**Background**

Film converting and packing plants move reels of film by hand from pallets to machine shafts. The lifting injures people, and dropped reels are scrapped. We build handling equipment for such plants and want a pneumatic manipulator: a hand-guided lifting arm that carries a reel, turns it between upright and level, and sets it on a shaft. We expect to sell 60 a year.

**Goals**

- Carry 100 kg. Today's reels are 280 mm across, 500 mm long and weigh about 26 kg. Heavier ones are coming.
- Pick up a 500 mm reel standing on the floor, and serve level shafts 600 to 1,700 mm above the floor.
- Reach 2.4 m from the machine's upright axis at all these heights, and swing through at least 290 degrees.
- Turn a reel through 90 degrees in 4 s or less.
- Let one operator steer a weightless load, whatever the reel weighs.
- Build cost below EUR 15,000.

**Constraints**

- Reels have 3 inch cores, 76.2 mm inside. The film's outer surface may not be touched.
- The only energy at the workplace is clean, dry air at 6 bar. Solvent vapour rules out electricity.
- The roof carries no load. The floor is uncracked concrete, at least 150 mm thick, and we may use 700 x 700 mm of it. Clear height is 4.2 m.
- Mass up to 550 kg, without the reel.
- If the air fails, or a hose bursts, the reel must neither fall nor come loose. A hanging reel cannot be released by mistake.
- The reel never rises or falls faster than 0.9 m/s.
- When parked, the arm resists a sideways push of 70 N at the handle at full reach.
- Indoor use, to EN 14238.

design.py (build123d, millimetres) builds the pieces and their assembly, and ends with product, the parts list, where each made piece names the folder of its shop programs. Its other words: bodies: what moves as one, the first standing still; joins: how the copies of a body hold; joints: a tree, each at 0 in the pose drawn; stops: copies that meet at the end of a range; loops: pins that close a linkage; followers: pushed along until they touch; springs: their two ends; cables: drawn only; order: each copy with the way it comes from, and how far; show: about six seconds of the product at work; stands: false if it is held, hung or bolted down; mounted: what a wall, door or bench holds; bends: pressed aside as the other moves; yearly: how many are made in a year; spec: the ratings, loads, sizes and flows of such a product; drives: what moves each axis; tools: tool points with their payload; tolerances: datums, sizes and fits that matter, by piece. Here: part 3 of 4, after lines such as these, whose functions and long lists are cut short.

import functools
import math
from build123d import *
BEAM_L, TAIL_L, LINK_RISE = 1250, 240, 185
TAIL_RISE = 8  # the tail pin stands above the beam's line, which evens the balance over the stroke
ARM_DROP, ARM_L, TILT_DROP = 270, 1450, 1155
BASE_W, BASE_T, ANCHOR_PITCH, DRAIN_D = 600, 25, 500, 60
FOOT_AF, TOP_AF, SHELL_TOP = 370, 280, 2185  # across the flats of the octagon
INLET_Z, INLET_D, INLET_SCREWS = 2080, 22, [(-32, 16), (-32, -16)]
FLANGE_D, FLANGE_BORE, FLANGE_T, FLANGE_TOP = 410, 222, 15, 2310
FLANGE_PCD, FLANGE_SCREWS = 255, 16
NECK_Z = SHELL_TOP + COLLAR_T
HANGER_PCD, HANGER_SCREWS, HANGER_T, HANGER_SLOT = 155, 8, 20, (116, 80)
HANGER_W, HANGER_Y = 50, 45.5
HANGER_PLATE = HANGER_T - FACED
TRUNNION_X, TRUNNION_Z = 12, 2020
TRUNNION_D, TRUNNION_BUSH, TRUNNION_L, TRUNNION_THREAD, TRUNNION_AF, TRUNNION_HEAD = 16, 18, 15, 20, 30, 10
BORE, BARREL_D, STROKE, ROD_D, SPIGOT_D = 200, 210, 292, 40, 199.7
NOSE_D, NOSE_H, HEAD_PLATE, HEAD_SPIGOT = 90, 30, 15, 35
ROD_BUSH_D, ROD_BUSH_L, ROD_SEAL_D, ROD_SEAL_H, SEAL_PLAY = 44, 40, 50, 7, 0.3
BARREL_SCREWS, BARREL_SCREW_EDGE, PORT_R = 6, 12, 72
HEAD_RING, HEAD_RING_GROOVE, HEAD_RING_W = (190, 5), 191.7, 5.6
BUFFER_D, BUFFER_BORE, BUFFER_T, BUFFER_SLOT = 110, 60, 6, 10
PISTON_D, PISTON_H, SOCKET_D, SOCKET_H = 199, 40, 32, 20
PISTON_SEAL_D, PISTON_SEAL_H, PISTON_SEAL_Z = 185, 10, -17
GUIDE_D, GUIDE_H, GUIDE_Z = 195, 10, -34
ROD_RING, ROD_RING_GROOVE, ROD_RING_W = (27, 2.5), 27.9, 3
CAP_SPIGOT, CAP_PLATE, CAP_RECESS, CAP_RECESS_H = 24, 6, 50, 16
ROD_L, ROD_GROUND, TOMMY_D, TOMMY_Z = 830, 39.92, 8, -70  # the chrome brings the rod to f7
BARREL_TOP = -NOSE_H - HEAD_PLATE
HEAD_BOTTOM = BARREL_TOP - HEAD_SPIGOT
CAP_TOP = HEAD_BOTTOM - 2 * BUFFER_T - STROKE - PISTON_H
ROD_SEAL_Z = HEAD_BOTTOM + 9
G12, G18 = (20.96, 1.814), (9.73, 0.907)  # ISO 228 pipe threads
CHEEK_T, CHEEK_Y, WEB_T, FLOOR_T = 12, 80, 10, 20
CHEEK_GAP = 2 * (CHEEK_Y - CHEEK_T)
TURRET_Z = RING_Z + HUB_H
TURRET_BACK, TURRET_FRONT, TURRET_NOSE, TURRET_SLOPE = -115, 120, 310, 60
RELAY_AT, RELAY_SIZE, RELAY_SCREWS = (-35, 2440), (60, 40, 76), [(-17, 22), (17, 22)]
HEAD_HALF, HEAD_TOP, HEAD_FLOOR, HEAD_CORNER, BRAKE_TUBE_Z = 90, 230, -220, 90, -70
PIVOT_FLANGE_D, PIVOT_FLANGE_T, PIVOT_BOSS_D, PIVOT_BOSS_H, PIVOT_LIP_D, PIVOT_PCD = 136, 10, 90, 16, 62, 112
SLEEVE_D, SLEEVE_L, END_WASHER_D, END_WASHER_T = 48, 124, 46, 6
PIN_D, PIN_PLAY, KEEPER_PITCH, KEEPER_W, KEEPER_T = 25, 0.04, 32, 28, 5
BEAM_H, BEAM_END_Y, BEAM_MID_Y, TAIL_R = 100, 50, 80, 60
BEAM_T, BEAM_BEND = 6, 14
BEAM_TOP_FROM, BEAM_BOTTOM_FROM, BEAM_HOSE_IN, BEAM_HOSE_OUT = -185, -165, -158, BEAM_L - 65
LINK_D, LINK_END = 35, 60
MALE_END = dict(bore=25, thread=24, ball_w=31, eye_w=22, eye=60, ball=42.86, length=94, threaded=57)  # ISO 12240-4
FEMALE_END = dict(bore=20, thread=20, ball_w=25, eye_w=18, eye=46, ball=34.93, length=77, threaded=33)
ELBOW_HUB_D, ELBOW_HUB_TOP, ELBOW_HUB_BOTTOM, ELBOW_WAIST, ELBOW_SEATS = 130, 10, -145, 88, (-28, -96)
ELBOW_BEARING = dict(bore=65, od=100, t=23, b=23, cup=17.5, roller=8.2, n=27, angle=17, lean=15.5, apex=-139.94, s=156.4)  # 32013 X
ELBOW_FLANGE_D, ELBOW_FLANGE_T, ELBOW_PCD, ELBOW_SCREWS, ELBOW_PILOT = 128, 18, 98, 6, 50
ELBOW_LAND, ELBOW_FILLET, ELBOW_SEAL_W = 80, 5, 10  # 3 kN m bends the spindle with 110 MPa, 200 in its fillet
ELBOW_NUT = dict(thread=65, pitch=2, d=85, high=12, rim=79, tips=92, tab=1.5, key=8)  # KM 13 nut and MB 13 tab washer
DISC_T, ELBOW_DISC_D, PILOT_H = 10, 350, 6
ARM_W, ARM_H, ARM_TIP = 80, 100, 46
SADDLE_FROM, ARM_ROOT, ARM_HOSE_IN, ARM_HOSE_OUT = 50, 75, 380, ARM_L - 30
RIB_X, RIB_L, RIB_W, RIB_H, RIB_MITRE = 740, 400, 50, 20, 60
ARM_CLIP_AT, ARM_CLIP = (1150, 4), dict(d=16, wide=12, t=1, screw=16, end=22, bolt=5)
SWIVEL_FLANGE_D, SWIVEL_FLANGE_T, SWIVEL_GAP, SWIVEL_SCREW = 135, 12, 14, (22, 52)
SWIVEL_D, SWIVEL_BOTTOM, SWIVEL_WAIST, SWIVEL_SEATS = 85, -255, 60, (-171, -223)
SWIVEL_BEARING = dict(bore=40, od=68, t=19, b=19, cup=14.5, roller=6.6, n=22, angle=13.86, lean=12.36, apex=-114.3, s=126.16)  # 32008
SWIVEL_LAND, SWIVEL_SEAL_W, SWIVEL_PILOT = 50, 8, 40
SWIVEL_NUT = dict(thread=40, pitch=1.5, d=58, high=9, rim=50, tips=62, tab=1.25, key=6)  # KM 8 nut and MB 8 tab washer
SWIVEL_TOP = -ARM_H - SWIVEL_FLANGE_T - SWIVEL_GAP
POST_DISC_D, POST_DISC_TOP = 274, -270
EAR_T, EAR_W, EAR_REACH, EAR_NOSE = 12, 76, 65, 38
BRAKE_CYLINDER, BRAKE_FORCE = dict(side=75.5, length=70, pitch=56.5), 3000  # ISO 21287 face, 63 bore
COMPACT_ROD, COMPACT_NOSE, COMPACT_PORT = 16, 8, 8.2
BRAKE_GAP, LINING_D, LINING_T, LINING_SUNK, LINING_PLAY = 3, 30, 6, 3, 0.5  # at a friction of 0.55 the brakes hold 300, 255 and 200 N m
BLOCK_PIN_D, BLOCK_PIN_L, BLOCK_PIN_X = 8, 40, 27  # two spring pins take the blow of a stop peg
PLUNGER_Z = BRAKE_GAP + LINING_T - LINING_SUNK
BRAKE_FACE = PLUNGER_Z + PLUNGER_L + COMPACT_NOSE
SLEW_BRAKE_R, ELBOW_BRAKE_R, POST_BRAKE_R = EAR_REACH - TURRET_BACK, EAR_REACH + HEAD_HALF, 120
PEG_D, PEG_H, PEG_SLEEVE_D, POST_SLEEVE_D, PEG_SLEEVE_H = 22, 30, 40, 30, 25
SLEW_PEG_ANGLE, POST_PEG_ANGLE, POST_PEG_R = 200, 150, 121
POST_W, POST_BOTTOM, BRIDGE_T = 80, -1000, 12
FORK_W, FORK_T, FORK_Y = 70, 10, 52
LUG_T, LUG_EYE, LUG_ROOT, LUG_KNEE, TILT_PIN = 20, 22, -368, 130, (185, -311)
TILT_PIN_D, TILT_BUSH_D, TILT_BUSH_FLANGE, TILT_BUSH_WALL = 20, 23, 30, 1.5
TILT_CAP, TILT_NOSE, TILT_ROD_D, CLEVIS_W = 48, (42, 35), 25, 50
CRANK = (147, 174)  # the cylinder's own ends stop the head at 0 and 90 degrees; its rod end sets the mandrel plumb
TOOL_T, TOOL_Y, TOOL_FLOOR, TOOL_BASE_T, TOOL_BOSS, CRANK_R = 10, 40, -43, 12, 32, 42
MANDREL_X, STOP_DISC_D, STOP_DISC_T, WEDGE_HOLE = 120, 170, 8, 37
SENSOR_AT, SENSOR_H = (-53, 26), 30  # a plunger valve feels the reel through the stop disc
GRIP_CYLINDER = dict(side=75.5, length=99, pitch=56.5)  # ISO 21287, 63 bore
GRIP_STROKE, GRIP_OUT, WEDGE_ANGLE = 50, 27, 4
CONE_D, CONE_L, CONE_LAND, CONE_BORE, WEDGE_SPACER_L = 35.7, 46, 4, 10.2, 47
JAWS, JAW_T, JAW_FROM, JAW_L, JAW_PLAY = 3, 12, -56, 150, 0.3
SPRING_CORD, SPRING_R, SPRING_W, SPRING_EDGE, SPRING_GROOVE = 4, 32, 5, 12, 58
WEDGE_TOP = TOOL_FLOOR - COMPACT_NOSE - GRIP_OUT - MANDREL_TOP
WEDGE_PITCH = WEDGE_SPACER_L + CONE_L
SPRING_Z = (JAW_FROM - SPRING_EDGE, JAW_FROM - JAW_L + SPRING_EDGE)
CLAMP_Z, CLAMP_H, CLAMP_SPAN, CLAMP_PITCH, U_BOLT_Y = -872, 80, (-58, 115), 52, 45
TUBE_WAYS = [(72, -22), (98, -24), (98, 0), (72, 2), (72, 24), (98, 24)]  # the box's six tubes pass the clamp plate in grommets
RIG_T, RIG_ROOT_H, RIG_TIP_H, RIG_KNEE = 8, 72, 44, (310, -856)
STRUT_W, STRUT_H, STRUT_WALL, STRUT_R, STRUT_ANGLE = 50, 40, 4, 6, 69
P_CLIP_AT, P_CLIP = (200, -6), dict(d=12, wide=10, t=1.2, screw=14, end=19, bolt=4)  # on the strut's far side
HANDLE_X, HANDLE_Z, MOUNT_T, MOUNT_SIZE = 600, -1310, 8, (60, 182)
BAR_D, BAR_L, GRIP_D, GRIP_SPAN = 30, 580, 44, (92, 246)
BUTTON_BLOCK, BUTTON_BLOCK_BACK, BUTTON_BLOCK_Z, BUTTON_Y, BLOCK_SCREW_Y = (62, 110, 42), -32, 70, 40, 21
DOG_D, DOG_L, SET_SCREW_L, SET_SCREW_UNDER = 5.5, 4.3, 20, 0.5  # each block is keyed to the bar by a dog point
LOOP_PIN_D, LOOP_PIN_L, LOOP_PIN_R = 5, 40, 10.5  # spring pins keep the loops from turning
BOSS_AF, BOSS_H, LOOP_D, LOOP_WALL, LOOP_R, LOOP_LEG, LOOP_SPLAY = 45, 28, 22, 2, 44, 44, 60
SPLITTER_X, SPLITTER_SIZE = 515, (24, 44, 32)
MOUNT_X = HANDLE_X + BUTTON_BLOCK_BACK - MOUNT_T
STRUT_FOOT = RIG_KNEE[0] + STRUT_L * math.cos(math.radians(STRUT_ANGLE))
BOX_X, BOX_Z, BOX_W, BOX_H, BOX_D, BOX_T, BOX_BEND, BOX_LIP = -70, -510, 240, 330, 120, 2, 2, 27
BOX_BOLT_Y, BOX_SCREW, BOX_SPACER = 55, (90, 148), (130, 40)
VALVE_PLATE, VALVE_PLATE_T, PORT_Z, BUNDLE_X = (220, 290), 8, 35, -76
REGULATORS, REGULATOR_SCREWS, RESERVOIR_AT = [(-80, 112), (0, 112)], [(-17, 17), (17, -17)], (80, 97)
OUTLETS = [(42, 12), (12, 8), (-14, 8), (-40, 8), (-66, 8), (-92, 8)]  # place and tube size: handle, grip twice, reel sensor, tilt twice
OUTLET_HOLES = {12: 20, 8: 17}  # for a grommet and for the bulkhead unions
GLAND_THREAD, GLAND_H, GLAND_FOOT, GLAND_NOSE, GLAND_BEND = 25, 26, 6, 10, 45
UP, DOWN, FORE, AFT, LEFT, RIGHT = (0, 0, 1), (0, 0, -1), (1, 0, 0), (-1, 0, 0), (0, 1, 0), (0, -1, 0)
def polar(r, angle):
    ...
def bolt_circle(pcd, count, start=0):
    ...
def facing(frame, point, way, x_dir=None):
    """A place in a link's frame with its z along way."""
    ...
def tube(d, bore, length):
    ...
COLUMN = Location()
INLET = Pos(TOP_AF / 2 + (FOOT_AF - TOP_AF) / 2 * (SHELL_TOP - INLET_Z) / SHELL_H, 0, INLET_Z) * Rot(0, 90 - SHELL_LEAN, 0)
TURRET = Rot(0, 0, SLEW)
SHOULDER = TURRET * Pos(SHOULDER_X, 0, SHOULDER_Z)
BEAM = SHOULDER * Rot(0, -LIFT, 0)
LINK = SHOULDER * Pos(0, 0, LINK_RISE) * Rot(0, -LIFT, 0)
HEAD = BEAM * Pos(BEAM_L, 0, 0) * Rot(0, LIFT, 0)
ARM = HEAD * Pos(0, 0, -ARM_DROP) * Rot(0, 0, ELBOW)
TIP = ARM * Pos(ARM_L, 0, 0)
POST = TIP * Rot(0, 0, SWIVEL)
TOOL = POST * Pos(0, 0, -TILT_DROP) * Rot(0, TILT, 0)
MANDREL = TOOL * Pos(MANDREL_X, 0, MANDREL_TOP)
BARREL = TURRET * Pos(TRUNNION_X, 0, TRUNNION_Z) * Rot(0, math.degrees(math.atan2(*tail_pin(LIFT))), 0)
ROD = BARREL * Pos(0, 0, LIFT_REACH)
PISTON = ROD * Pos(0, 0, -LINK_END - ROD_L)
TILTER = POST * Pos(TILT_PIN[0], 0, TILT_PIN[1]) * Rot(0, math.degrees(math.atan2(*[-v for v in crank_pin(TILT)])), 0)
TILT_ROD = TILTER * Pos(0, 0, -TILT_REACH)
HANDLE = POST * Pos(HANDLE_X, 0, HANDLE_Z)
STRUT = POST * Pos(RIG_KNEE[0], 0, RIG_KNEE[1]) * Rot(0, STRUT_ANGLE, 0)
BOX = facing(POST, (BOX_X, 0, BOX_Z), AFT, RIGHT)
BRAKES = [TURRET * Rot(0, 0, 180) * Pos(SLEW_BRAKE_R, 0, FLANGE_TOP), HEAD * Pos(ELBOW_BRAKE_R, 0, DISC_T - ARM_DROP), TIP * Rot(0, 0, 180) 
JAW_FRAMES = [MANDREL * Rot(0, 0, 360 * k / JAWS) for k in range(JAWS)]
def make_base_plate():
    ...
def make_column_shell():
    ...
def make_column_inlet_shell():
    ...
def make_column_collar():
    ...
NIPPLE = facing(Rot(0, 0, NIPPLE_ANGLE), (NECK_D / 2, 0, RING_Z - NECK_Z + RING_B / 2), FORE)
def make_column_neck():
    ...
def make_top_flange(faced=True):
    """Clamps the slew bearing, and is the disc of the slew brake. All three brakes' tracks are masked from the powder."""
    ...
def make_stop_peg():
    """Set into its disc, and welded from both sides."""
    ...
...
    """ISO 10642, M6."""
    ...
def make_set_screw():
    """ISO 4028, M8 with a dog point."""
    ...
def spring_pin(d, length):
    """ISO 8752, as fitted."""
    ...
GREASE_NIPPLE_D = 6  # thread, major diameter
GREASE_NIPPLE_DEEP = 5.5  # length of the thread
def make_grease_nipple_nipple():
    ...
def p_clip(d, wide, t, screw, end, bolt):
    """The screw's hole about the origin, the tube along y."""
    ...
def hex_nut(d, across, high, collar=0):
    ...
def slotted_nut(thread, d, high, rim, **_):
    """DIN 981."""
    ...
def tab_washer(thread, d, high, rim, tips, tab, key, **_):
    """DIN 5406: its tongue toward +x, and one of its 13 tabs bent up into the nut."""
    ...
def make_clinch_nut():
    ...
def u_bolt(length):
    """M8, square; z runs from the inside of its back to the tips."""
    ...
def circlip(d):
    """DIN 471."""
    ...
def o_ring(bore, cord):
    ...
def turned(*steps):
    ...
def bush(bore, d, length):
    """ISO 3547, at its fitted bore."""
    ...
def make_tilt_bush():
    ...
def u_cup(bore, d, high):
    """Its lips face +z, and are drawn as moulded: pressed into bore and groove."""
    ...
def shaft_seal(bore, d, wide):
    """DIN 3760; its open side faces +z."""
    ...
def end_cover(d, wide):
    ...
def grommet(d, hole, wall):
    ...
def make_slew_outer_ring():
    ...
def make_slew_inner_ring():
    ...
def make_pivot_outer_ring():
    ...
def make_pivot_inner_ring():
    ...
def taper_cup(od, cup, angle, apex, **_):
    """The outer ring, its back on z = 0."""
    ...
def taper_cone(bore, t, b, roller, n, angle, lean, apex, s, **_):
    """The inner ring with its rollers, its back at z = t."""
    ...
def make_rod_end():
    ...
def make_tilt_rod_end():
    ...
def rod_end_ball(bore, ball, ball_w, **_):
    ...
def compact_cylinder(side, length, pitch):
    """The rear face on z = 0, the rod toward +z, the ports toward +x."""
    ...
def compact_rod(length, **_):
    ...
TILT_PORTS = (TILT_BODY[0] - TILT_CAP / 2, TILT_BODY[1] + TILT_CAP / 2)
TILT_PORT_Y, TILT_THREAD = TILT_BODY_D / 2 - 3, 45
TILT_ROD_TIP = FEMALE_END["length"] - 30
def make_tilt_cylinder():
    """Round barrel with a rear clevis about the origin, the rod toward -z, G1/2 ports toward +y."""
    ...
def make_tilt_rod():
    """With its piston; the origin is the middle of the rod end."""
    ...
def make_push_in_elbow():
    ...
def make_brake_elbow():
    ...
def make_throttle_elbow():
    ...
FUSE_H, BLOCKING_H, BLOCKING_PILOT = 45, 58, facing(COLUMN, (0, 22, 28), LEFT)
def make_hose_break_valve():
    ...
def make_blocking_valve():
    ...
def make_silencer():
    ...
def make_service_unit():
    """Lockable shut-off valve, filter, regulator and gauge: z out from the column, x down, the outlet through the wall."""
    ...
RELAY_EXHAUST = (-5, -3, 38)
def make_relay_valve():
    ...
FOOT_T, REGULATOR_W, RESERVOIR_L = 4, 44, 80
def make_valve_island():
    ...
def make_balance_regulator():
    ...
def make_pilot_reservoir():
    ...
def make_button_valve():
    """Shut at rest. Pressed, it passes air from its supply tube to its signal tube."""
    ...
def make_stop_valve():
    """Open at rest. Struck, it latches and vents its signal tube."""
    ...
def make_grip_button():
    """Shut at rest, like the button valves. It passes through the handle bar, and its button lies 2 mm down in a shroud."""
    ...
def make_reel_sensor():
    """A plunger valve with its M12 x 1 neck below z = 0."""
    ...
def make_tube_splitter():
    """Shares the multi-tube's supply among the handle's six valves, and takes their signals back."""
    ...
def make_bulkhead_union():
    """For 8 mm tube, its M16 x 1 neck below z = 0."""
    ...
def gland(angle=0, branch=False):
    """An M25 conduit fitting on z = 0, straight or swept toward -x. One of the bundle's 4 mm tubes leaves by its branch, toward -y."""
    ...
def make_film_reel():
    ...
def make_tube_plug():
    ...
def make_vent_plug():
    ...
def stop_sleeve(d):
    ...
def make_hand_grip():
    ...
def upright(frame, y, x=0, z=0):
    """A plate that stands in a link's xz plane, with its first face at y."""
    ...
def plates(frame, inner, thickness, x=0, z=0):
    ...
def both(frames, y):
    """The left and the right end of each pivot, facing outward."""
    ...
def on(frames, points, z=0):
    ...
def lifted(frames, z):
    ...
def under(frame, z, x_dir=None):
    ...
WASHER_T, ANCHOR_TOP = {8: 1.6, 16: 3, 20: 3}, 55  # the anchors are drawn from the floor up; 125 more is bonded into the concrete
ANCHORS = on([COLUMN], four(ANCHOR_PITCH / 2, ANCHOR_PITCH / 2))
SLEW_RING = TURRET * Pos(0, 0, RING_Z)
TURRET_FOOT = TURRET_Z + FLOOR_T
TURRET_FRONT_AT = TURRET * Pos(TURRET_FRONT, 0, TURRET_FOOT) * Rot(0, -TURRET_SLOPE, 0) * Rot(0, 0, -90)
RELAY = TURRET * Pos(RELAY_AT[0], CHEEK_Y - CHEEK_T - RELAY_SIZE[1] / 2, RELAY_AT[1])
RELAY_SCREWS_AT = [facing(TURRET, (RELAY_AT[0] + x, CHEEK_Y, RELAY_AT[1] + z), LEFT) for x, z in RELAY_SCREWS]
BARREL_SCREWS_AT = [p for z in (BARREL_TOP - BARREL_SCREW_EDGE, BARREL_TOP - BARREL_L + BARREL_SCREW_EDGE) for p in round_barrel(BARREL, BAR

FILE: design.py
FUSE, SILENCER = BARREL * Pos(-PORT_R, 0, -NOSE_H), facing(BARREL, (-PORT_R, 0, CAP_TOP - CAP_SPIGOT - CAP_PLATE), DOWN)
BLOCKING = FUSE * Pos(0, 0, FUSE_H)
PIVOTS = [SHOULDER, HEAD]
LINK_PINS, TAIL = lifted(PIVOTS, LINK_RISE), BEAM * Pos(-TAIL_L, 0, TAIL_RISE)
KEEPERS = [facing(pin, (0, -CHEEK_Y, 0), RIGHT) for pin in LINK_PINS]
ROD_ENDS = [ROD, facing(LINK, (0, 0, 0), AFT, UP), facing(LINK, (BEAM_L, 0, 0), FORE, UP)]
ELBOW_SPINDLE = HEAD * Pos(0, 0, -ARM_DROP)
ELBOW_RINGS = [ARM * Pos(0, 0, ELBOW_SEATS[0]), under(ARM, ELBOW_SEATS[1])]
SWIVEL_RINGS = [TIP * Pos(0, 0, SWIVEL_SEATS[0]), under(TIP, SWIVEL_SEATS[1])]
ELBOW_LOCK, SWIVEL_LOCK = under(ELBOW_SPINDLE, ELBOW_LOWER), POST * Pos(0, 0, SWIVEL_UPPER)
SWIVEL_EAR_Z = SWIVEL_TOP - SWIVEL_FLANGE_T - EAR_T
PEGS = [Pos(*polar(SLEW_BRAKE_R, SLEW_PEG_ANGLE), FLANGE_TOP), *on([ARM], ELBOW_PEGS, DISC_T), POST * Pos(*polar(POST_PEG_R, POST_PEG_ANGLE), POST_DISC_TOP)]
BRAKE_TOP = BRAKE_FACE + BRAKE_CYLINDER["length"]
BRAKE_CYLINDERS = [under(brake, BRAKE_TOP) for brake in BRAKES]
BRAKE_BLOCKS = [*lifted(BRAKES[:2], BRAKE_FACE - EAR_T), BRAKES[2] * Pos(0, 0, BRAKE_FACE)]
BRAKE_SCREWS_AT = on(BRAKES[:2], BRAKE_SCREWS, BRAKE_TOP) + on(BRAKES[2:], BRAKE_SCREWS, BRAKE_TOP + EAR_T)
BRAKE_ELBOWS = [facing(c, (BRAKE_CYLINDER["side"] / 2, 0, BRAKE_CYLINDER["length"] - COMPACT_PORT), FORE, way) for c, way in zip(BRAKE_CYLINDERS, (DOWN, DOWN, RIGHT))]
BRAKE_VENTS = [facing(c, (BRAKE_CYLINDER["side"] / 2, 0, COMPACT_PORT), FORE) for c in BRAKE_CYLINDERS]
CRANK_PIN = TOOL * Pos(CRANK[0], 0, CRANK[1])
TILT_ELBOWS = [facing(TILTER, (0, TILT_PORT_Y, z), LEFT, DOWN) for z in TILT_PORTS]
GRIPPER = facing(TOOL, (MANDREL_X, 0, TOOL_FLOOR + GRIP_CYLINDER["length"]), DOWN, AFT)
GRIP_ELBOWS = [facing(GRIPPER, (GRIP_CYLINDER["side"] / 2, 0, z), FORE, way) for z, way in ((COMPACT_PORT, (0, 0.2, -1)), (GRIP_CYLINDER["length"] - COMPACT_PORT, (0, -0.45, -1)))]
SENSOR = MANDREL * Pos(*SENSOR_AT, STOP_DISC_T + TOOL_BASE_T)
WEDGES = [MANDREL * Pos(0, 0, WEDGE_TOP - WEDGE_SPACER_L - k * WEDGE_PITCH) for k in range(2)]
CLAMP = facing(POST, (POST_W / 2, 0, CLAMP_Z), FORE)
BUTTON_BLOCKS = [HANDLE * Pos(0, 0, s * BUTTON_BLOCK_Z) for s in (1, -1)]
BLOCK_FRONTS = [facing(block, (BUTTON_FRONT, 0, 0), FORE) for block in BUTTON_BLOCKS]
SET_SCREWS = [facing(block, (BUTTON_BLOCK_BACK + SET_SCREW_UNDER, 0, 0), AFT) for block in BUTTON_BLOCKS]
BUTTONS = on(BLOCK_FRONTS, [(BUTTON_Y, 0), (-BUTTON_Y, 0)])
GRIP_BUTTONS = [HANDLE * hole for hole in GRIP_BUTTON_HOLES]
SPLITTER = POST * Pos(SPLITTER_X, 0, HANDLE_Z + STRUT_H / 2)
VALVES = BOX * Pos(0, 0, BOX_T + VALVE_PLATE_T)
NUT_SEATS = on([CLAMP], CLAMP_HOLES, WEB_T) + on([VALVES], BOX_BOLTS)
BOX_OUTLETS = [facing(BOX, (x, -BOX_H / 2, PORT_Z), RIGHT) for x, _ in OUTLETS]
UNIONS = BOX_OUTLETS[1:]
PLATE_GROMMETS = [*on([CLAMP], TUBE_WAYS), facing(HEAD, (HEAD_HALF - WEB_T, 0, BRAKE_TUBE_Z), FORE)]
BEAM_IN, BEAM_OUT = BEAM * Pos(BEAM_HOSE_IN, 0, BEAM_H / 2), facing(BEAM, (BEAM_HOSE_OUT, 0, -BEAM_H / 2), DOWN, RIGHT)
ARM_IN, ARM_OUT, BOX_IN = ARM * Pos(ARM_HOSE_IN, 0, 0), ARM * Pos(ARM_HOSE_OUT, 0, 0), facing(BOX, (BUNDLE_X, 0, 0), DOWN)
ARM_CLIP_SCREW = ARM * Pos(*ARM_CLIP_AT) * Rot(0, 0, -90)
CLIP_OFF = CIRCLIP_PLAY + (CIRCLIP_SLOT - CIRCLIP_T) / 2
SHEET_PLAY = 0.05


def placed(piece, places):
    return [place * piece for place in places]


if __name__ == "__main__":
    assembly = Compound(children=[
        # column
        COLUMN * make_base_plate(),  # Base plate-1
        *placed(turned((0, 0), (20, 0), (20, ANCHOR_TOP, 1.5), (0, ANCHOR_TOP)), ANCHORS),  # Anchor stud
        *placed(tube(37, 21, WASHER_T[20]), lifted(ANCHORS, BASE_T)),  # Anchor washer
        *placed(hex_nut(20, 30, 18), lifted(ANCHORS, BASE_T + WASHER_T[20])),  # Anchor nut
        Rot(0, 0, 180) * make_column_shell(),  # Column shell-1
        COLUMN * make_column_inlet_shell(),  # Column inlet shell-1
        Pos(0, 0, SHELL_TOP) * make_column_collar(),  # Column collar-1
        Pos(0, 0, NECK_Z) * make_column_neck(),  # Column neck-1
        Pos(0, 0, NECK_Z) * NIPPLE * make_grease_nipple_nipple(),  # Grease nipple-1
        INLET * Pos(0, 0, SHEET_PLAY) * make_service_unit(),  # Service unit-1
        *placed(cap_screw(5, 10), on([INLET], INLET_SCREWS, 3 + SHEET_PLAY)),  # Service unit screw
        Pos(0, 0, FLANGE_TOP - FLANGE_T) * make_top_flange(),  # Top flange-1
        *placed(cap_screw(8, 30), on([COLUMN], bolt_circle(FLANGE_PCD, FLANGE_SCREWS), FLANGE_TOP)),  # Top flange screw
        PEGS[0] * make_stop_peg(),  # Column stop peg-1
        *placed(make_stop_peg(), PEGS[1:]),  # Stop peg
        *placed(stop_sleeve(PEG_SLEEVE_D), lifted(PEGS[:3], PEG_H - PEG_SLEEVE_H)),  # Stop sleeve
        PEGS[3] * Pos(0, 0, PEG_H - PEG_SLEEVE_H) * stop_sleeve(POST_SLEEVE_D),  # Post stop sleeve-1
        # slew
        SLEW_RING * make_slew_outer_ring(),  # Slew bearing outer ring-1
        SLEW_RING * make_slew_inner_ring(),  # Slew bearing inner ring-1
        SLEW_RING * make_slew_hub(),  # Slew hub-1
        SLEW_RING * Pos(0, 0, -HANGER_PLATE) * make_hanger_plate(),  # Hanger plate-1
        *placed(cap_screw(12, 35), on([under(SLEW_RING, -HANGER_PLATE)], bolt_circle(HANGER_PCD, HANGER_SCREWS))),  # Hanger screw
        *placed(make_hanger_bar(), plates(TURRET, HANGER_Y, HANGER_T, TRUNNION_X, TRUNNION_Z)),  # Hanger bar
        *placed(make_trunnion_screw(), both([BARREL], HANGER_Y + HANGER_T)),  # Trunnion screw
        # lift cylinder
        BARREL * make_cylinder_head(),  # Cylinder head-1
        BARREL * Pos(0, 0, BARREL_TOP) * make_lift_barrel(),  # Lift barrel-1
        BARREL * Pos(0, 0, CAP_TOP) * make_cylinder_cap(),  # Cylinder cap-1
        *placed(button_screw(8, 20), BARREL_SCREWS_AT),  # Barrel screw, thread lock
        *placed(bush(TRUNNION_D, TRUNNION_BUSH, TRUNNION_L), both([BARREL], NOSE_D / 2 - TRUNNION_L)),  # Trunnion bush
        BARREL * Pos(0, 0, NOSE_H - ROD_BUSH_L) * bush(ROD_D, ROD_BUSH_D, ROD_BUSH_L),  # Rod bush-1
        under(BARREL, ROD_SEAL_Z + ROD_SEAL_H) * u_cup(ROD_D, ROD_SEAL_D, ROD_SEAL_H),  # Rod seal-1
        BARREL * Pos(0, 0, HEAD_RING_Z) * o_ring(*HEAD_RING),  # Head O-ring-1
        *placed(make_stroke_buffer(), [BARREL * Pos(0, 0, z) for z in (HEAD_BOTTOM - BUFFER_T, CAP_TOP)]),  # Stroke buffer
        FUSE * make_hose_break_valve(),  # Hose-break valve-1
        BLOCKING * make_blocking_valve(),  # Blocking valve-1
        *placed(make_silencer(), [SILENCER, RELAY * Pos(RELAY_EXHAUST)]),  # Silencer
        PISTON * make_piston_rod(),  # Piston rod-1
        PISTON * make_piston(),  # Piston-1
        PISTON * Pos(0, 0, ROD_RING_Z) * o_ring(*ROD_RING),  # Rod O-ring-1
        PISTON * Pos(0, 0, PISTON_SEAL_Z) * u_cup(PISTON_SEAL_D, BORE, PISTON_SEAL_H),  # Piston seal-1
        PISTON * Pos(0, 0, GUIDE_Z) * tube(BORE - 0.1, GUIDE_D, GUIDE_H),  # Guide ring-1
        under(PISTON, -PISTON_H) * tube(30, 17, WASHER_T[16]),  # Piston washer-1
        under(PISTON, -PISTON_H - WASHER_T[16]) * cap_screw(16, 45),  # Piston screw-1
        *placed(make_rod_end(), ROD_ENDS),  # Rod end
        *placed(rod_end_ball(**MALE_END), [upright(pin, 0) for pin in (TAIL, *LINK_PINS)]),  # Rod end ball
        *placed(hex_nut(24, 36, 12), lifted(ROD_ENDS, -LINK_END)),  # Rod end nut
        # turret
        TURRET * Pos(0, 0, TURRET_Z) * make_turret_base(),  # Turret base-1
        upright(SHOULDER, CHEEK_Y) * make_turret_left_cheek(),  # Turret left cheek-1
        upright(SHOULDER, CHEEK_T - CHEEK_Y) * make_turret_right_cheek(),  # Turret right cheek-1
        facing(TURRET, (TURRET_BACK, 0, TURRET_FOOT), FORE) * make_turret_back(),  # Turret back-1
        TURRET_FRONT_AT * make_turret_front(),  # Turret front-1
        *placed(cap_screw(12, 35), on([TURRET], TURRET_SCREWS, TURRET_FOOT)),  # Turret screw
        RELAY * make_relay_valve(),  # Relay valve-1
        *placed(button_screw(6, 20), RELAY_SCREWS_AT),  # Relay screw
        # main pivots
        *placed(make_bearing_flange(), both(PIVOTS, CHEEK_Y)),  # Bearing flange
        *placed(cap_screw(10, 20), on(both(PIVOTS, CHEEK_Y), PIVOT_SCREWS, PIVOT_FLANGE_T)),  # Bearing flange screw
        *placed(make_pivot_outer_ring(), both(PIVOTS, SLEEVE_L / 2)),  # Pivot bearing outer ring
        *placed(make_pivot_inner_ring(), both(PIVOTS, SLEEVE_L / 2)),  # Pivot bearing inner ring
        *placed(make_pivot_sleeve(), [upright(pivot, 0) for pivot in PIVOTS]),  # Pivot sleeve
        *placed(make_pivot_shaft(), [upright(pivot, 0) for pivot in PIVOTS]),  # Pivot shaft
        *placed(make_end_washer(), both(PIVOTS, SHAFT_END)),  # End washer
        *placed(cap_screw(12, 30), both(PIVOTS, SHAFT_END + END_WASHER_T)),  # End screw, thread lock
        # beam and link
        BEAM * make_beam_side(),  # Beam side-1
        BEAM * Rot(180, 0, 0) * make_beam_right_side(),  # Beam right side-1
        BEAM * Pos(0, 0, BEAM_H / 2 - BEAM_T) * make_beam_top(),  # Beam top-1
        BEAM * Pos(0, 0, -BEAM_H / 2) * make_beam_bottom(),  # Beam bottom-1
        upright(TAIL, 0) * make_tail_pin(),  # Tail pin-1
        *placed(make_tail_spacer(), both([TAIL], MALE_END["ball_w"] / 2 + SPACER_OFF)),  # Tail spacer

        *placed(circlip(PIN_D), both([TAIL], BEAM_END_Y + CLIP_OFF)),  # Tail circlip
        facing(LINK, (LINK_END, 0, 0), FORE) * make_upper_link(),  # Upper link-1
        *placed(make_link_pin(), [facing(pin, (0, 0, 0), RIGHT) for pin in LINK_PINS]),  # Link pin
        *placed(make_link_boss(), both(LINK_PINS[:1], CHEEK_GAP / 2 - LINK_BOSS_L)),  # Turret link boss
        *placed(make_link_boss(), both(LINK_PINS[1:], CHEEK_GAP / 2 - LINK_BOSS_L)),  # Head link boss
        *placed(make_pin_keeper(), KEEPERS),  # Pin keeper
        *placed(cap_screw(8, 16), on(KEEPERS, [(0, 0), (-KEEPER_PITCH, 0)], KEEPER_T)),  # Keeper screw, thread lock
        # head bracket and elbow
        HEAD * Pos(0, 0, HEAD_FLOOR - FLOOR_T) * make_head_base(),  # Head base-1
        *placed(make_head_cheek(), plates(HEAD, CHEEK_Y - CHEEK_T, CHEEK_T)),  # Head cheek
        facing(HEAD, (HEAD_HALF - WEB_T, 0, HEAD_FLOOR), FORE) * make_head_front(),  # Head front-1
        ELBOW_SPINDLE * make_elbow_spindle(),  # Elbow spindle-1
        ELBOW_SPINDLE * Pos(0, 0, ELBOW_UPPER) * make_elbow_collar(),  # Elbow collar-1
        *placed(cap_screw(12, 35), on([HEAD], bolt_circle(ELBOW_PCD, ELBOW_SCREWS), HEAD_FLOOR)),  # Elbow screw
        *placed(taper_cup(**ELBOW_BEARING), ELBOW_RINGS),  # Elbow bearing cup
        *placed(taper_cone(**ELBOW_BEARING), ELBOW_RINGS),  # Elbow bearing cone
        ELBOW_SPINDLE * Pos(0, 0, ELBOW_SEATS[1]) * make_elbow_cone_spacer(),  # Elbow cone spacer-1
        under(ARM, ELBOW_HUB_TOP) * shaft_seal(ELBOW_LAND, ELBOW_BEARING["od"], ELBOW_SEAL_W),  # Elbow seal-1
        ELBOW_LOCK * tab_washer(**ELBOW_NUT),  # Elbow tab washer-1
        ELBOW_LOCK * Pos(0, 0, ELBOW_NUT["tab"]) * slotted_nut(**ELBOW_NUT),  # Elbow nut-1
        ARM * Pos(0, 0, ELBOW_HUB_BOTTOM) * end_cover(ELBOW_BEARING["od"], ELBOW_SEAL_W),  # Elbow cover-1
        # outer arm and post swivel
        ARM * make_elbow_hub(),  # Elbow hub-1
        ARM * make_elbow_disc(),  # Elbow disc-1
        ARM * Pos(0, 0, -ARM_H / 2) * make_arm_saddle(),  # Arm saddle-1
        ARM * Pos(0, 0, -ARM_H / 2) * make_outer_arm(),  # Outer arm-1
        facing(TIP, (ARM_TIP, 0, -ARM_H / 2), FORE) * make_arm_cap(),  # Arm cap-1
        ARM * Pos(RIB_X, 0, RIB_H / 2) * make_arm_rib(),  # Arm rib-1
        TIP * Pos(0, 0, -ARM_H - SWIVEL_FLANGE_T) * make_swivel_plate(),  # Swivel plate-1
        *placed(make_swivel_spacer(), on([TIP], SWIVEL_SCREWS, SWIVEL_TOP)),  # Swivel spacer
        *placed(cap_screw(8, 50), on([TIP], SWIVEL_SCREWS, -ARM_H)),  # Swivel screw
        TIP * make_swivel_housing(),  # Swivel housing-1
        TIP * Pos(0, 0, SWIVEL_EAR_Z) * make_swivel_ear(),  # Swivel ear-1
        *placed(taper_cup(**SWIVEL_BEARING), SWIVEL_RINGS),  # Swivel bearing cup
        *placed(taper_cone(**SWIVEL_BEARING), SWIVEL_RINGS),  # Swivel bearing cone
        POST * Pos(0, 0, SWIVEL_SEATS[1]) * make_swivel_cone_spacer(),  # Swivel cone spacer-1
        TIP * Pos(0, 0, SWIVEL_BOTTOM) * shaft_seal(SWIVEL_LAND, SWIVEL_BEARING["od"], SWIVEL_SEAL_W),  # Swivel seal-1
        SWIVEL_LOCK * tab_washer(**SWIVEL_NUT),  # Swivel tab washer-1
        SWIVEL_LOCK * Pos(0, 0, SWIVEL_NUT["tab"]) * slotted_nut(**SWIVEL_NUT),  # Swivel nut-1
        under(TIP, SWIVEL_TOP) * end_cover(SWIVEL_BEARING["od"], SWIVEL_SEAL_W),  # Swivel cover-1
        POST * make_swivel_spindle(),  # Swivel spindle-1
        # parking brakes: slew, elbow, post
        BRAKES[0] * Pos(0, 0, BRAKE_FACE - EAR_T) * make_brake_ear(),  # Turret brake ear-1
        BRAKES[1] * Pos(0, 0, BRAKE_FACE - EAR_T) * make_brake_ear(),  # Head brake ear-1
        *placed(make_brake_block(), BRAKE_BLOCKS),  # Brake block
        *placed(spring_pin(BLOCK_PIN_D, BLOCK_PIN_L), on(BRAKES[:2], BLOCK_PINS, BRAKE_FACE - 0.5)),  # Block pin
        *placed(compact_cylinder(**BRAKE_CYLINDER), BRAKE_CYLINDERS),  # Brake cylinder
        *placed(compact_rod(**BRAKE_CYLINDER), BRAKE_CYLINDERS),  # Brake rod
        *placed(make_brake_plunger(), lifted(BRAKES, PLUNGER_Z)),  # Brake plunger
        *placed(turned((0, 0), (LINING_D, 0), (LINING_D, LINING_T), (0, LINING_T)), lifted(BRAKES, BRAKE_GAP)),  # Brake lining
        *placed(cap_screw(6, 100), BRAKE_SCREWS_AT),  # Brake screw
        *placed(make_vent_plug(), BRAKE_VENTS),  # Vent plug
        *placed(make_brake_elbow(), BRAKE_ELBOWS),  # Brake elbow
        # post and tilt cylinder
        POST * Pos(0, 0, POST_TOP) * make_post_disc(),  # Post disc-1
        *placed(cap_screw(8, 20), on([under(POST, POST_TOP)], SWIVEL_SCREWS)),  # Post screw
        POST * Pos(0, 0, POST_BOTTOM) * make_post_tube(),  # Post tube-1
        upright(POST, LUG_T / 2) * make_cylinder_lug(),  # Cylinder lug-1
        upright(TILTER, LUG_T / 2) * bush(TILT_PIN_D, TILT_BUSH_D, LUG_T),  # Lug bush-1
        POST * Pos(0, 0, POST_BOTTOM - BRIDGE_T) * make_fork_bridge(),  # Fork bridge-1
        *placed(make_fork_plate(), plates(POST, FORK_Y, FORK_T, z=-TILT_DROP)),  # Fork plate
        upright(TOOL, 0) * make_tilt_pin(),  # Tilt pin-1
        upright(TILTER, 0) * make_clevis_pin(),  # Clevis pin-1
        upright(CRANK_PIN, 0) * make_crank_pin(),  # Crank pin-1
        *placed(circlip(TILT_PIN_D), both([TOOL], FORK_Y + FORK_T + CLIP_OFF) + both([TILTER], CLEVIS_W / 2 + CLIP_OFF) + both([CRANK_PIN], TOOL_Y + TOOL_T + CLIP_OFF)),  # Circlip
        TILTER * make_tilt_cylinder(),  # Tilt cylinder-1
        *placed(make_throttle_elbow(), TILT_ELBOWS),  # Throttle elbow
        TILT_ROD * make_tilt_rod(),  # Tilt rod-1
        TILT_ROD * Pos(0, 0, FEMALE_END["length"]) * hex_nut(20, 30, 10),  # Tilt rod nut-1
        under(TILT_ROD, 0) * make_tilt_rod_end(),  # Tilt rod end-1
        upright(CRANK_PIN, 0) * rod_end_ball(**FEMALE_END),  # Tilt rod end ball-1
        *placed(make_crank_spacer(), both([CRANK_PIN], FEMALE_END["ball_w"] / 2 + SPACER_OFF)),  # Crank spacer
        # tilt head and mandrel
        MANDREL * Pos(0, 0, STOP_DISC_T) * make_tilt_base(),  # Tilt base-1
        *placed(make_tilt_plate(), plates(TOOL, TOOL_Y, TOOL_T)),  # Tilt plate
        *placed(make_tilt_bush(), both([TOOL], TOOL_Y + TOOL_T)),  # Tilt bush
        MANDREL * make_stop_disc(),  # Stop disc-1
        MANDREL * make_mandrel_body(),  # Mandrel body-1
        *placed(countersunk_screw(30), on([MANDREL], MANDREL_HOLES, STOP_DISC_T + TOOL_BASE_T - SINK_UNDER)),  # Mandrel screw
        GRIPPER * compact_cylinder(**GRIP_CYLINDER),  # Grip cylinder-1
        GRIPPER * Pos(0, 0, GRIP_OUT) * compact_rod(**GRIP_CYLINDER),  # Grip rod-1
        *placed(cap_screw(6, 110), on([under(GRIPPER, 0)], GRIP_SCREWS)),  # Grip screw
        *placed(make_push_in_elbow(), GRIP_ELBOWS),  # Push-in elbow
        SENSOR * make_reel_sensor(),  # Reel sensor-1
        *placed(make_wedge_spacer(), WEDGES),  # Wedge spacer
        *placed(make_wedge_cone(), WEDGES),  # Wedge cone
        under(WEDGES[1], -CONE_L) * cap_screw(10, 200),  # Draw bolt-1
        *placed(make_jaw(), [facing(jaw, (0, -JAW_T / 2, 0), LEFT, UP) for jaw in JAW_FRAMES]),  # Jaw
        *placed(make_jaw_pad(), [facing(jaw, (PAD_BED, 0, JAW_MIDDLE), FORE, UP) for jaw in JAW_FRAMES]),  # Jaw pad
        *placed(o_ring(2 * SPRING_R, SPRING_CORD), [MANDREL * Pos(0, 0, z) for z in SPRING_Z]),  # Jaw ring
        MANDREL * make_film_reel(),  # Film reel-1
        # outrigger and handle
        CLAMP * make_clamp_plate(),  # Clamp plate-1
        *placed(u_bolt(105), on([CLAMP], [(0, CLAMP_PITCH / 2), (0, -CLAMP_PITCH / 2)], -POST_W)),  # Outrigger U-bolt
        *placed(tube(16, 8.4, WASHER_T[8]), NUT_SEATS),  # U-bolt washer
        *placed(hex_nut(8, 13, 6.8, 9.2), lifted(NUT_SEATS, WASHER_T[8])),  # U-bolt nut
        *placed(make_outrigger_plate(), plates(POST, STRUT_W / 2, RIG_T)),  # Outrigger plate
        STRUT * make_outrigger_strut(),  # Outrigger strut-1
        facing(STRUT, (0, 0, 0), AFT) * make_tube_plug(),  # Tube plug-1
        POST * Pos(STRUT_FOOT, 0, HANDLE_Z) * make_outrigger_foot(),  # Outrigger foot-1
        facing(POST, (MOUNT_X, 0, HANDLE_Z), FORE) * make_handle_mount(),  # Handle mount-1
        *placed(make_button_block(), BUTTON_BLOCKS),  # Button block
        *placed(cap_screw(6, 70), on(BLOCK_FRONTS, [(BLOCK_SCREW_Y, 0), (-BLOCK_SCREW_Y, 0)])),  # Button block screw
        *placed(make_set_screw(), SET_SCREWS),  # Set screw
        BUTTONS[0] * make_stop_valve(),  # Stop valve-1
        *placed(make_button_valve(), BUTTONS[1:]),  # Button valve
        *placed(make_grip_button(), GRIP_BUTTONS),  # Grip button
        HANDLE * make_handle_bar(),  # Handle bar-1
        *placed(make_hand_grip(), [HANDLE * Pos(0, 0, GRIP_SPAN[0]), under(HANDLE, -GRIP_SPAN[0], AFT)]),  # Hand grip
        HANDLE * make_handle_rail(),  # Handle rail-1
        *placed(make_loop_boss(), [HANDLE * Pos(0, 0, s * LOOP_Z) * Rot(0, 0, BOSS_TURN) for s in (1, -1)]),  # Loop boss
        *placed(make_handle_loop(), [HANDLE * Rot(0, 0, s * LOOP_SPLAY) for s in (1, -1)]),  # Handle loop
        *placed(cap_screw(8, 40), [HANDLE * Pos(0, 0, BAR_L / 2 + BOSS_H), under(HANDLE, -BAR_L / 2 - BOSS_H)]),  # Loop screw
        *placed(spring_pin(LOOP_PIN_D, LOOP_PIN_L), lifted([HANDLE * hole for hole in LOOP_PIN_HOLES], BOSS_H)),  # Loop pin
        STRUT * P_CLIP_SCREW * p_clip(**P_CLIP),  # P-clip-1
        STRUT * P_CLIP_SCREW * Pos(0, 0, 2 * P_CLIP["t"]) * cap_screw(4, 8),  # P-clip screw-1
        SPLITTER * make_tube_splitter(),  # Tube splitter-1
        *placed(cap_screw(4, 8), on([SPLITTER], SPLITTER_SCREWS, FOOT_T)),  # Splitter screw
        # control box
        *placed(make_box_spacer(), on([BOX], [(0, BOX_BOLT_Y), (0, -BOX_BOLT_Y)])),  # Box spacer
        *placed(u_bolt(135), on([BOX], [(0, BOX_BOLT_Y), (0, -BOX_BOLT_Y)], BOX_X - POST_W / 2)),  # Box U-bolt
        BOX * make_box_body(),  # Box body-1
        BOX * Pos(0, 0, BOX_T) * make_valve_plate(),  # Valve plate-1
        VALVES * make_valve_island(),  # Valve island-1
        *placed(make_balance_regulator(), on([VALVES], REGULATORS)),  # Balance regulator
        VALVES * Pos(*RESERVOIR_AT) * make_pilot_reservoir(),  # Pilot reservoir-1
        *placed(cap_screw(4, 10), on([VALVES], VALVE_SCREWS, FOOT_T)),  # Valve screw
        *placed(make_clinch_nut(), on([under(BOX, BOX_INSIDE_D - BOX_T)], BOX_SCREWS)),  # Clinch nut
        BOX * make_box_cover(),  # Box cover-1
        *placed(button_screw(5, 8), on([BOX], BOX_SCREWS, BOX_D)),  # Cover screw
        under(BOX_OUTLETS[0], 0) * grommet(12, OUTLET_HOLES[12], BOX_T),  # Large grommet-1
        *placed(make_bulkhead_union(), UNIONS),  # Bulkhead union
        *placed(hex_nut(16, 19, 4), [under(union, -BOX_T) for union in UNIONS]),  # Bulkhead nut
        # hose fittings
        PLATE_GROMMETS[0] * grommet(12, 12 + GROMMET_RIM, WEB_T),  # Large plate grommet-1
        *placed(grommet(8, 8 + GROMMET_RIM, WEB_T), PLATE_GROMMETS[1:]),  # Small plate grommet
        *placed(gland(GLAND_BEND), [BEAM_IN, ARM_IN]),  # Bent gland
        BEAM_OUT * gland(0, True),  # Branch gland-1
        ARM_OUT * gland(GLAND_BEND, True),  # Elbow gland-1
        ARM_CLIP_SCREW * p_clip(**ARM_CLIP),  # Arm clip-1
        ARM_CLIP_SCREW * Pos(0, 0, 2 * ARM_CLIP["t"]) * button_screw(5, 8),  # Arm clip screw-1
        BOX_IN * gland(),  # Straight gland-1
    ])


# ================================================================ product
def spot(frame, point=(0, 0, 0)):
    return [round(v, 3) for v in (frame * Pos(point)).position]


def heading(frame, way):
    return [round(v, 6) for v in ((frame * Pos(way)).position - frame.position).normalized()]


def c(name, *numbers):
    return [f"{name}-{k}" for k in numbers or (1,)]


def ones(*names):
    return [f"{name}-1" for name in names]


def run(name, count, first=1):
    return c(name, *range(first, first + count))


def made(material, finish, *names, **words):
    return {name: {"folder": name.lower().replace(" ", "_"), "material": material, "finish": finish, **words} for name in names}


def bought(name, finish, material, grams, *threads):
    return {"bought": name, "finish": finish, "material": material, "grams": grams, **({"threads": list(threads)} if threads else {})}


def thread(male, d, pitch, start, end):
    start, end = [list(p) if isinstance(p, tuple) else [0, 0, p] for p in (start, end)]
    return {"male": male, "d": d, "pitch": pitch, "from": start, "to": end}


def compact_threads(side, length, **_):
    return [thread(False, *G18, (side / 2, 0, z), (side / 2 - 7.5, 0, z)) for z in (COMPACT_PORT, length - COMPACT_PORT)]


def compact_rod_thread(length, **_):
    return thread(False, 10, 1.5, length + COMPACT_NOSE, length + COMPACT_NOSE - 16)


def nut_thread(pitch, high, **nut):
    return thread(False, nut["thread"], pitch, 0, high)


def u_bolt_threads(length):
    return [thread(True, 8, 1.25, (s * U_BOLT_Y, 0, length), (s * U_BOLT_Y, 0, length - 35)) for s in (1, -1)]


S235, S355, ALLOY, ALUMINIUM = "mild steel S235", "structural steel S355", "alloy steel 42CrMo4", "aluminium 6061-T6"
RED, WHITE, BLACK, GREY = "#dc2a10 paint", "#e9e8e2 paint", "black paint", "#b9bcc0 paint"
HOSE, BRONZE, NICKEL, NBR = "#8f1712 plastic", "phosphor bronze", "nickel", "rubber NBR"
GLAND_MALE = thread(True, GLAND_THREAD, 1.5, 0, -8)
SLEW_BEARING, PIVOT_BEARING = "crossed roller bearing 180x240x25, sealed, C0 143 kN", "sealed spherical roller bearing 22207, 35x72x28"
BRAKE_UNIT, GRIP_UNIT = "spring-applied tandem brake cylinder 63x5, 3000 N, released by air at 5.5 bar", "compact air cylinder ISO 21287 63x50, 1750 N at 6 bar"
TILT_UNIT = "round air cylinder 100x320 with rear clevis, 4712 N at 6 bar"
BIG_END, SMALL_END = "rod end ISO 12240-4, male M24x2, bore 25, 68 kN", "rod end ISO 12240-4, female M20x1.5, bore 20"

# Every screw that carries the load or lies in a moving link goes in with medium thread locker, and every G thread with sealant.
PIECES = {
    **made(S355, WHITE, "Base plate", "Column shell", "Column inlet shell", "Column collar", "Column neck", "Top flange", "Head base", "Head cheek", "Head front"),
    **made(S355, RED, "Turret base", "Turret left cheek", "Turret right cheek", "Turret back", "Turret front", "Beam side", "Beam right side", "Beam top", "Beam bottom", "Pivot sleeve", "Upper link", "Elbow hub", "Elbow disc",
           "Arm saddle", "Outer arm", "Arm cap", "Arm rib", "Swivel plate", "Swivel housing", "Swivel ear", "Post disc", "Post tube", "Cylinder lug", "Fork bridge", "Fork plate", "Tilt base", "Tilt plate", "Outrigger plate", "Stop peg"),
    **made(S355, WHITE, "Column stop peg", folder="stop_peg"),
    **made(S235, RED, "Clamp plate", "Outrigger strut", "Outrigger foot", "Handle mount", "Brake block"),
    **made(S355, RED, "Turret brake ear", folder="brake_ear"),
    **made(S355, WHITE, "Head brake ear", folder="brake_ear"),
    **made(S355, RED, "Turret link boss", folder="link_boss"),
    **made(S355, WHITE, "Head link boss", folder="link_boss"),
    **made(S355, "zinc steel", "Slew hub", "Hanger plate", "Hanger bar", "End washer", "Pin keeper"),
    **made(S355, "blackened steel", "Bearing flange", "Elbow cone spacer", "Swivel cone spacer"),
    **made(S235, "zinc steel", *SPACERS),
    **made(ALLOY, "blackened steel", "Trunnion screw", "Pivot shaft", "Link pin", "Tail pin", "Tilt pin", "Clevis pin", "Crank pin", "Elbow spindle", "Elbow collar", "Mandrel body"),
    **made(ALLOY, "phosphated steel", "Wedge cone"),
    **made(ALLOY, RED, "Swivel spindle"),
    **made("wear steel 450 HB", "phosphated steel", "Jaw"),
    **made("hardened shaft steel", "chrome", "Piston rod"),
    **made(ALUMINIUM, "aluminium", "Lift barrel", "Cylinder head", "Cylinder cap", "Piston", "Box spacer", "Valve plate"),
    **made(ALUMINIUM, RED, "Button block"),
    **made("brass C360", "brass", "Brake plunger"),
    **made(NBR, "black rubber", "Stroke buffer"),
    **made("stainless steel 304", "stainless steel", "Stop disc", "Handle rail", "Handle bar"),
    **made(S235, BLACK, "Loop boss", "Handle loop"),
    **made("steel DC01", GREY, "Box body", "Box cover"),
    **{name: {"bought": size} for name, size in {
        "Service unit screw": "ISO4762 M5x10", "Top flange screw": "ISO4762 M8x30", "Hanger screw": "ISO4762 M12x35", "End screw, thread lock": "ISO4762 M12x30", "Turret screw": "ISO4762 M12x35", "Elbow screw": "ISO4762 M12x35",
        "Piston screw": "ISO4762 M16x45", "Bearing flange screw": "ISO4762 M10x20", "Keeper screw, thread lock": "ISO4762 M8x16", "Swivel screw": "ISO4762 M8x50", "Brake screw": "ISO4762 M6x100", "Post screw": "ISO4762 M8x20",
        "Grip screw": "ISO4762 M6x110", "Draw bolt": "ISO4762 M10x200", "Button block screw": "ISO4762 M6x70", "Loop screw": "ISO4762 M8x40", "Splitter screw": "ISO4762 M4x8", "P-clip screw": "ISO4762 M4x8", "Valve screw": "ISO4762 M4x10",
        "Barrel screw, thread lock": "ISO7380 M8x20", "Relay screw": "ISO7380 M6x20", "Cover screw": "ISO7380 M5x8", "Arm clip screw": "ISO7380 M5x8", "Mandrel screw": "ISO10642 M6x30", "Clinch nut": "CLINCH M5",
        "Anchor washer": "ISO7089 M20", "Anchor nut": "ISO4032 M20", "Piston washer": "ISO7089 M16", "U-bolt washer": "ISO7089 M8", "U-bolt nut": "ISO7040 M8",
        "Head O-ring": "ORING 190x5", "Rod O-ring": "ORING 27x2.5", "Tilt rod nut": "ISO4035 M20x1.5"}.items()},
    "Anchor stud": bought("bonded anchor M20, its end above the floor", "zinc steel", "steel", 135, thread(True, 20, 2.5, ANCHOR_TOP, 0)),
    "Rod end nut": bought("thin nut ISO 8675 M24x2", "zinc steel", "steel", 60, thread(False, 24, 2, 0, 12)),
    "Set screw": bought("dog point set screw ISO 4028 M8x20", "blackened steel", "steel", 6, thread(True, 8, 1.25, 0, DOG_L - SET_SCREW_L)),
    "Loop pin": bought("slotted spring pin ISO 8752 5 x 40, heavy duty, 17.54 kN", "oiled spring steel", "spring steel", 3.7),
    "Block pin": bought("slotted spring pin ISO 8752 8 x 40, heavy duty, 42.76 kN", "oiled spring steel", "spring steel", 9.5),
    "Grease nipple": bought("grease nipple M6, DIN 71412 A, straight", "zinc steel", "zinc steel", 3.1, thread(True, GREASE_NIPPLE_D, 1, -GREASE_NIPPLE_DEEP, 0)),
    "Arm clip": bought("stainless P-clip 16 mm, band 12 wide, M5", "stainless steel", "stainless steel 304", 7),
    "P-clip": {**bought("nylon P-clip 12 mm, 10 wide, M4, black", "black plastic", "PA6", 1), "flexible": True},
    "Stop sleeve": bought("polyurethane sleeve 40x21x25, 90 Shore A", "black rubber", "TPU", 27),
    "Post stop sleeve": bought("polyurethane sleeve 30x21x25, 90 Shore A", "black rubber", "TPU", 11),
    "Jaw ring": bought("O-ring of 54 bore and 4 cord, stretched over the jaws", "black rubber", NBR, 3),
    "Jaw pad": bought("conductive NBR strip 106x11x4, under 1 megohm", "black rubber", NBR, 5.6),
    "Service unit": bought("air service unit G1/2: lockable shut-off valve, 40 micron filter, regulator 6 bar, gauge", "light grey plastic", "aluminium", 620),
    "Slew bearing outer ring": bought(SLEW_BEARING, "steel", "bearing steel 100Cr6", 1750),
    "Slew bearing inner ring": bought(SLEW_BEARING, "steel", "bearing steel 100Cr6", 1650),
    "Pivot bearing outer ring": bought(PIVOT_BEARING, "blackened steel", "bearing steel 100Cr6", 210),
    "Pivot bearing inner ring": bought(PIVOT_BEARING, "blackened steel", "bearing steel 100Cr6", 310),
    "Elbow bearing cup": bought("taper roller bearing 32013 X, 65x100x23", "steel", "bearing steel 100Cr6", 155),
    "Elbow bearing cone": bought("taper roller bearing 32013 X, 65x100x23", "steel", "bearing steel 100Cr6", 475),
    "Swivel bearing cup": bought("taper roller bearing 32008, 40x68x19", "steel", "bearing steel 100Cr6", 89),
    "Swivel bearing cone": bought("taper roller bearing 32008, 40x68x19", "steel", "bearing steel 100Cr6", 181),
    "Elbow nut": bought("shaft nut KM 13, M65x2", "steel", "steel", 200, nut_thread(**ELBOW_NUT)),
    "Swivel nut": bought("shaft nut KM 8, M40x1.5", "steel", "steel", 85, nut_thread(**SWIVEL_NUT)),
    "Elbow tab washer": bought("tab washer DIN 5406 MB 13", "steel", "steel", 29),
    "Swivel tab washer": bought("tab washer DIN 5406 MB 8", "steel", "steel", 12),
    "Elbow seal": bought("shaft seal DIN 3760 80x100x10", "black rubber", NBR, 42),
    "Swivel seal": bought("shaft seal DIN 3760 50x68x8", "black rubber", NBR, 20),
    "Elbow cover": bought("sealing cap 100x10", "#8f1712 rubber", NBR, 60),
    "Swivel cover": bought("sealing cap 68x8", "black rubber", NBR, 28),
    "Trunnion bush": bought("wrapped bush ISO 3547 16x18x15", BRONZE, BRONZE, 6),
    "Rod bush": bought("wrapped bush ISO 3547 40x44x40", BRONZE, BRONZE, 80),
    "Lug bush": bought("wrapped bush ISO 3547 20x23x20", BRONZE, BRONZE, 15),
    "Tilt bush": bought("flanged wrapped bush ISO 3547 20x23x11.5", BRONZE, BRONZE, 11),
    "Rod seal": bought("pneumatic rod seal 40x50x7", "black rubber", NBR, 5),
    "Piston seal": bought("pneumatic piston seal 200x185x10", "black rubber", NBR, 42),
    "Guide ring": {**bought("split piston guide ring 200x195x10", "dark grey plastic", "PTFE", 40), "flexible": True},
    "Blocking valve": bought("pilot-operated blocking valve G1/2, 12 mm push-in, 4 mm pilot", NICKEL, "brass", 170, thread(True, *G12, 0, -12)),
    "Hose-break valve": bought("hose-break valve G1/2, shuts at 1700 normal litres a minute", "aluminium", "aluminium", 70, thread(True, *G12, 0, -12), thread(False, *G12, FUSE_H, FUSE_H - 15)),
    "Silencer": bought("exhaust throttle G1/2 with sintered silencer, locked at 24 mm2", BRONZE, BRONZE, 55, thread(True, *G12, 0, -11)),
    "Vent plug": bought("sintered vent plug G1/8", "brass", "brass", 6, thread(True, *G18, 0, -6)),
    "Push-in elbow": bought("swivel push-in elbow G1/8, 8 mm", NICKEL, "brass", 22, thread(True, *G18, 0, -6)),
    "Brake elbow": bought("swivel push-in elbow G1/8, 4 mm", NICKEL, "brass", 16, thread(True, *G18, 0, -6)),
    "Throttle elbow": bought("swivel throttle check valve G1/2, 8 mm push-in", NICKEL, "brass", 110, thread(True, *G12, 0, -10)),
    "Rod end": bought(BIG_END, RED, "steel", 481, thread(True, 24, 2, -MALE_END["length"], MALE_END["threaded"] - MALE_END["length"])),
    "Rod end ball": bought(BIG_END, "steel", "bearing steel 100Cr6", 169),
    "Tilt rod end": bought(SMALL_END, "zinc steel", "steel", 286, thread(False, 20, 1.5, -FEMALE_END["length"], FEMALE_END["threaded"] - FEMALE_END["length"])),
    "Tilt rod end ball": bought(SMALL_END, "steel", "bearing steel 100Cr6", 94),
    "Tail circlip": {**bought("external circlip DIN 471 25x1.2", "blackened steel", "spring steel", 2), "flexible": True},
    "Circlip": {**bought("external circlip DIN 471 20x1.2", "blackened steel", "spring steel", 1.3), "flexible": True},
    "Relay valve": bought("precision pneumatic relay G1/2, 1:1, with minimum-pressure valve and multi-tube coupling", "aluminium", "aluminium", 480, thread(False, *G12, RELAY_EXHAUST, (*RELAY_EXHAUST[:2], RELAY_EXHAUST[2] - 13)),
                          *[thread(False, 6, 1, (x, RELAY_SIZE[1] / 2, z), (x, RELAY_SIZE[1] / 2 - 12, z)) for x, z in RELAY_SCREWS]),
    "Brake cylinder": bought(BRAKE_UNIT, "aluminium", "aluminium", 950, *compact_threads(**BRAKE_CYLINDER)),
    "Brake rod": bought(BRAKE_UNIT, "stainless steel", "stainless steel 304", 94, compact_rod_thread(**BRAKE_CYLINDER)),
    "Brake lining": bought("polyurethane friction disc 30x6, 90 Shore A", "dark grey plastic", "TPU", 5),
    "Grip cylinder": bought(GRIP_UNIT, "aluminium", "aluminium", 1000, *compact_threads(**GRIP_CYLINDER)),
    "Grip rod": bought(GRIP_UNIT, "stainless steel", "stainless steel 304", 138, compact_rod_thread(**GRIP_CYLINDER)),
    "Tilt cylinder": bought(TILT_UNIT, "aluminium", "aluminium", 4600, *[thread(False, *G12, (0, TILT_PORT_Y, z), (0, TILT_PORT_Y - 12, z)) for z in TILT_PORTS]),
    "Tilt rod": bought(TILT_UNIT, "chrome", "steel C45", 2100, thread(True, 20, 1.5, TILT_ROD_TIP, TILT_ROD_TIP + TILT_THREAD)),
    "Outrigger U-bolt": bought("square U-bolt M8, 82x105", "zinc steel", "steel", 115, *u_bolt_threads(105)),
    "Box U-bolt": bought("square U-bolt M8, 82x135", "zinc steel", "steel", 138, *u_bolt_threads(135)),
    "Tube plug": bought("tube plug 50x40", "#dc2a10 plastic", "LDPE", 8),
    "Hand grip": bought("rubber grip 44x154 for a 30 mm bar, with a cross hole", "#1c2a48 rubber", "rubber NBR", 50),
    "Button valve": bought("push-button 3/2 valve M16x1.5, normally closed, for twin 3 mm tube", NICKEL, "brass", 70, thread(True, 16, 1.5, 0, -10)),
    "Stop valve": bought("latching mushroom 3/2 valve M16x1.5, normally open, for twin 3 mm tube", "#c8140a plastic", "brass", 85, thread(True, 16, 1.5, 0, -10)),
    "Grip button": bought("shrouded push-button 3/2 valve M12x1, normally closed, for twin 3 mm tube", NICKEL, "brass", 40, thread(True, 12, 1, 0, -20)),

    "Reel sensor": bought("plunger 3/2 valve M12x1, normally closed, for sleeved twin tube", NICKEL, "brass", 50, thread(True, 12, 1, 0, -TOOL_BASE_T)),
    "Tube splitter": bought("multi-tube splitter, 7 x 3 mm to six twin tubes", "dark grey plastic", "acetal (POM)", 30),
    "Valve island": bought("air-piloted valve island, 6 stations, with pilot check valves, two-hand block, release interlock and multi-tube couplings", "aluminium", "aluminium", 1900),
    "Balance regulator": bought("precision pressure regulator 0.1 to 6 bar, 4 mm push-in", "dark grey plastic", "zinc", 300),
    "Pilot reservoir": bought("air reservoir 0.05 litre, 10 bar", "stainless steel", "stainless steel 304", 140),
    "Large plate grommet": bought("rubber grommet 12x20x10", "black rubber", NBR, 4),
    "Small plate grommet": bought("rubber grommet 8x16x10", "black rubber", NBR, 3),
    "Large grommet": bought("rubber grommet 12x20x2", "black rubber", NBR, 2.4),
    "Bulkhead union": bought("push-in bulkhead union 8 mm, M16x1", NICKEL, "brass", 38, thread(True, 16, 1, 0, -18)),
    "Bulkhead nut": bought("panel nut M16x1, 19 across flats", NICKEL, "brass", 4, thread(False, 16, 1, 0, 4)),
    "Bent gland": bought("swivel conduit fitting M25x1.5, swept 45 degrees", HOSE, "PA6", 26, GLAND_MALE),
    "Branch gland": bought("conduit fitting M25x1.5 with a side outlet", HOSE, "PA6", 20, GLAND_MALE),
    "Elbow gland": bought("swivel conduit fitting M25x1.5, swept 45 degrees, with a side outlet", HOSE, "PA6", 30, GLAND_MALE),
    "Straight gland": bought("conduit fitting M25x1.5", HOSE, "PA6", 16, GLAND_MALE),
    "Film reel": {**bought("reel of film 280x500 on a 3 inch core", "#f0ebdc plastic", "LDPE", 26000), "prop": True},
}
PIECES["Piston rod"]["threads"] = [thread(False, 24, 2, ROD_L, ROD_L - 40), thread(False, 16, 2, -SOCKET_H, 32 - SOCKET_H)]
PIECES["Upper link"]["threads"] = [thread(False, 24, 2, 0, 40), thread(False, 24, 2, BEAM_L - 2 * LINK_END, BEAM_L - 2 * LINK_END - 40)]
PIECES["Bearing flange screw"]["finish"] = PIECES["End screw, thread lock"]["finish"] = "zinc steel"
PIECES["Hanger bar"]["threads"] = [thread(False, TRUNNION_THREAD, 1.5, 0, HANGER_T)]
PIECES["Trunnion screw"]["threads"] = [thread(True, TRUNNION_THREAD, 1.5, -3, -HANGER_T)]


# ---------------------------------------------------------------- bodies
def pivot_parts(k):
    """What a turret or head bracket carries at its two pivots."""
    pair = 2 * k - 1
    return [*run("Bearing flange", 2, pair), *run("Bearing flange screw", 8, 8 * k - 7), *run("Pivot bearing outer ring", 2, pair), *c("Link pin", k), *c("Pin keeper", k),
            *run("Keeper screw, thread lock", 2, pair), *c("Rod end ball", k + 1)]


def brake_parts(k):
    return [*c("Brake block", k), *c("Brake cylinder", k), *run("Brake screw", 4, 4 * k - 3), *c("Vent plug", k), *c("Brake elbow", k)]


BODIES = {
    "column": ones("Base plate"),
    "turret": [*ones("Slew bearing inner ring", "Slew hub", "Hanger plate", "Turret base", "Turret left cheek", "Turret right cheek", "Turret back", "Turret front", "Turret brake ear", "Relay valve"),
               *run("Hanger screw", HANGER_SCREWS), *run("Hanger bar", 2), *run("Trunnion screw", 2), *run("Turret screw", len(TURRET_SCREWS)), *run("Relay screw", 2), *c("Silencer", 2),
               *run("Turret link boss", 2), *c("Block pin", 1, 2), *pivot_parts(1), *brake_parts(1)],
    "lift barrel": [*ones("Cylinder head", "Lift barrel", "Cylinder cap", "Rod bush", "Rod seal", "Head O-ring", "Hose-break valve", "Blocking valve", "Silencer"), *run("Barrel screw, thread lock", 2 * BARREL_SCREWS), *run("Trunnion bush", 2), *run("Stroke buffer", 2)],
    "lift piston": ones("Piston rod", "Piston", "Rod O-ring", "Piston seal", "Guide ring", "Piston washer", "Piston screw", "Rod end", "Rod end nut"),
    "beam": [*ones("Beam side", "Beam right side", "Beam top", "Beam bottom", "Tail pin", "Rod end ball", "Bent gland", "Branch gland"), *[copy for name in ("Pivot sleeve", "Pivot shaft", "Tail spacer", "Tail circlip") for copy in run(name, 2)],
             *run("Pivot bearing inner ring", 4), *run("End washer", 4), *run("End screw, thread lock", 4)],
    "link": [*ones("Upper link"), *c("Rod end", 2, 3), *c("Rod end nut", 2, 3)],
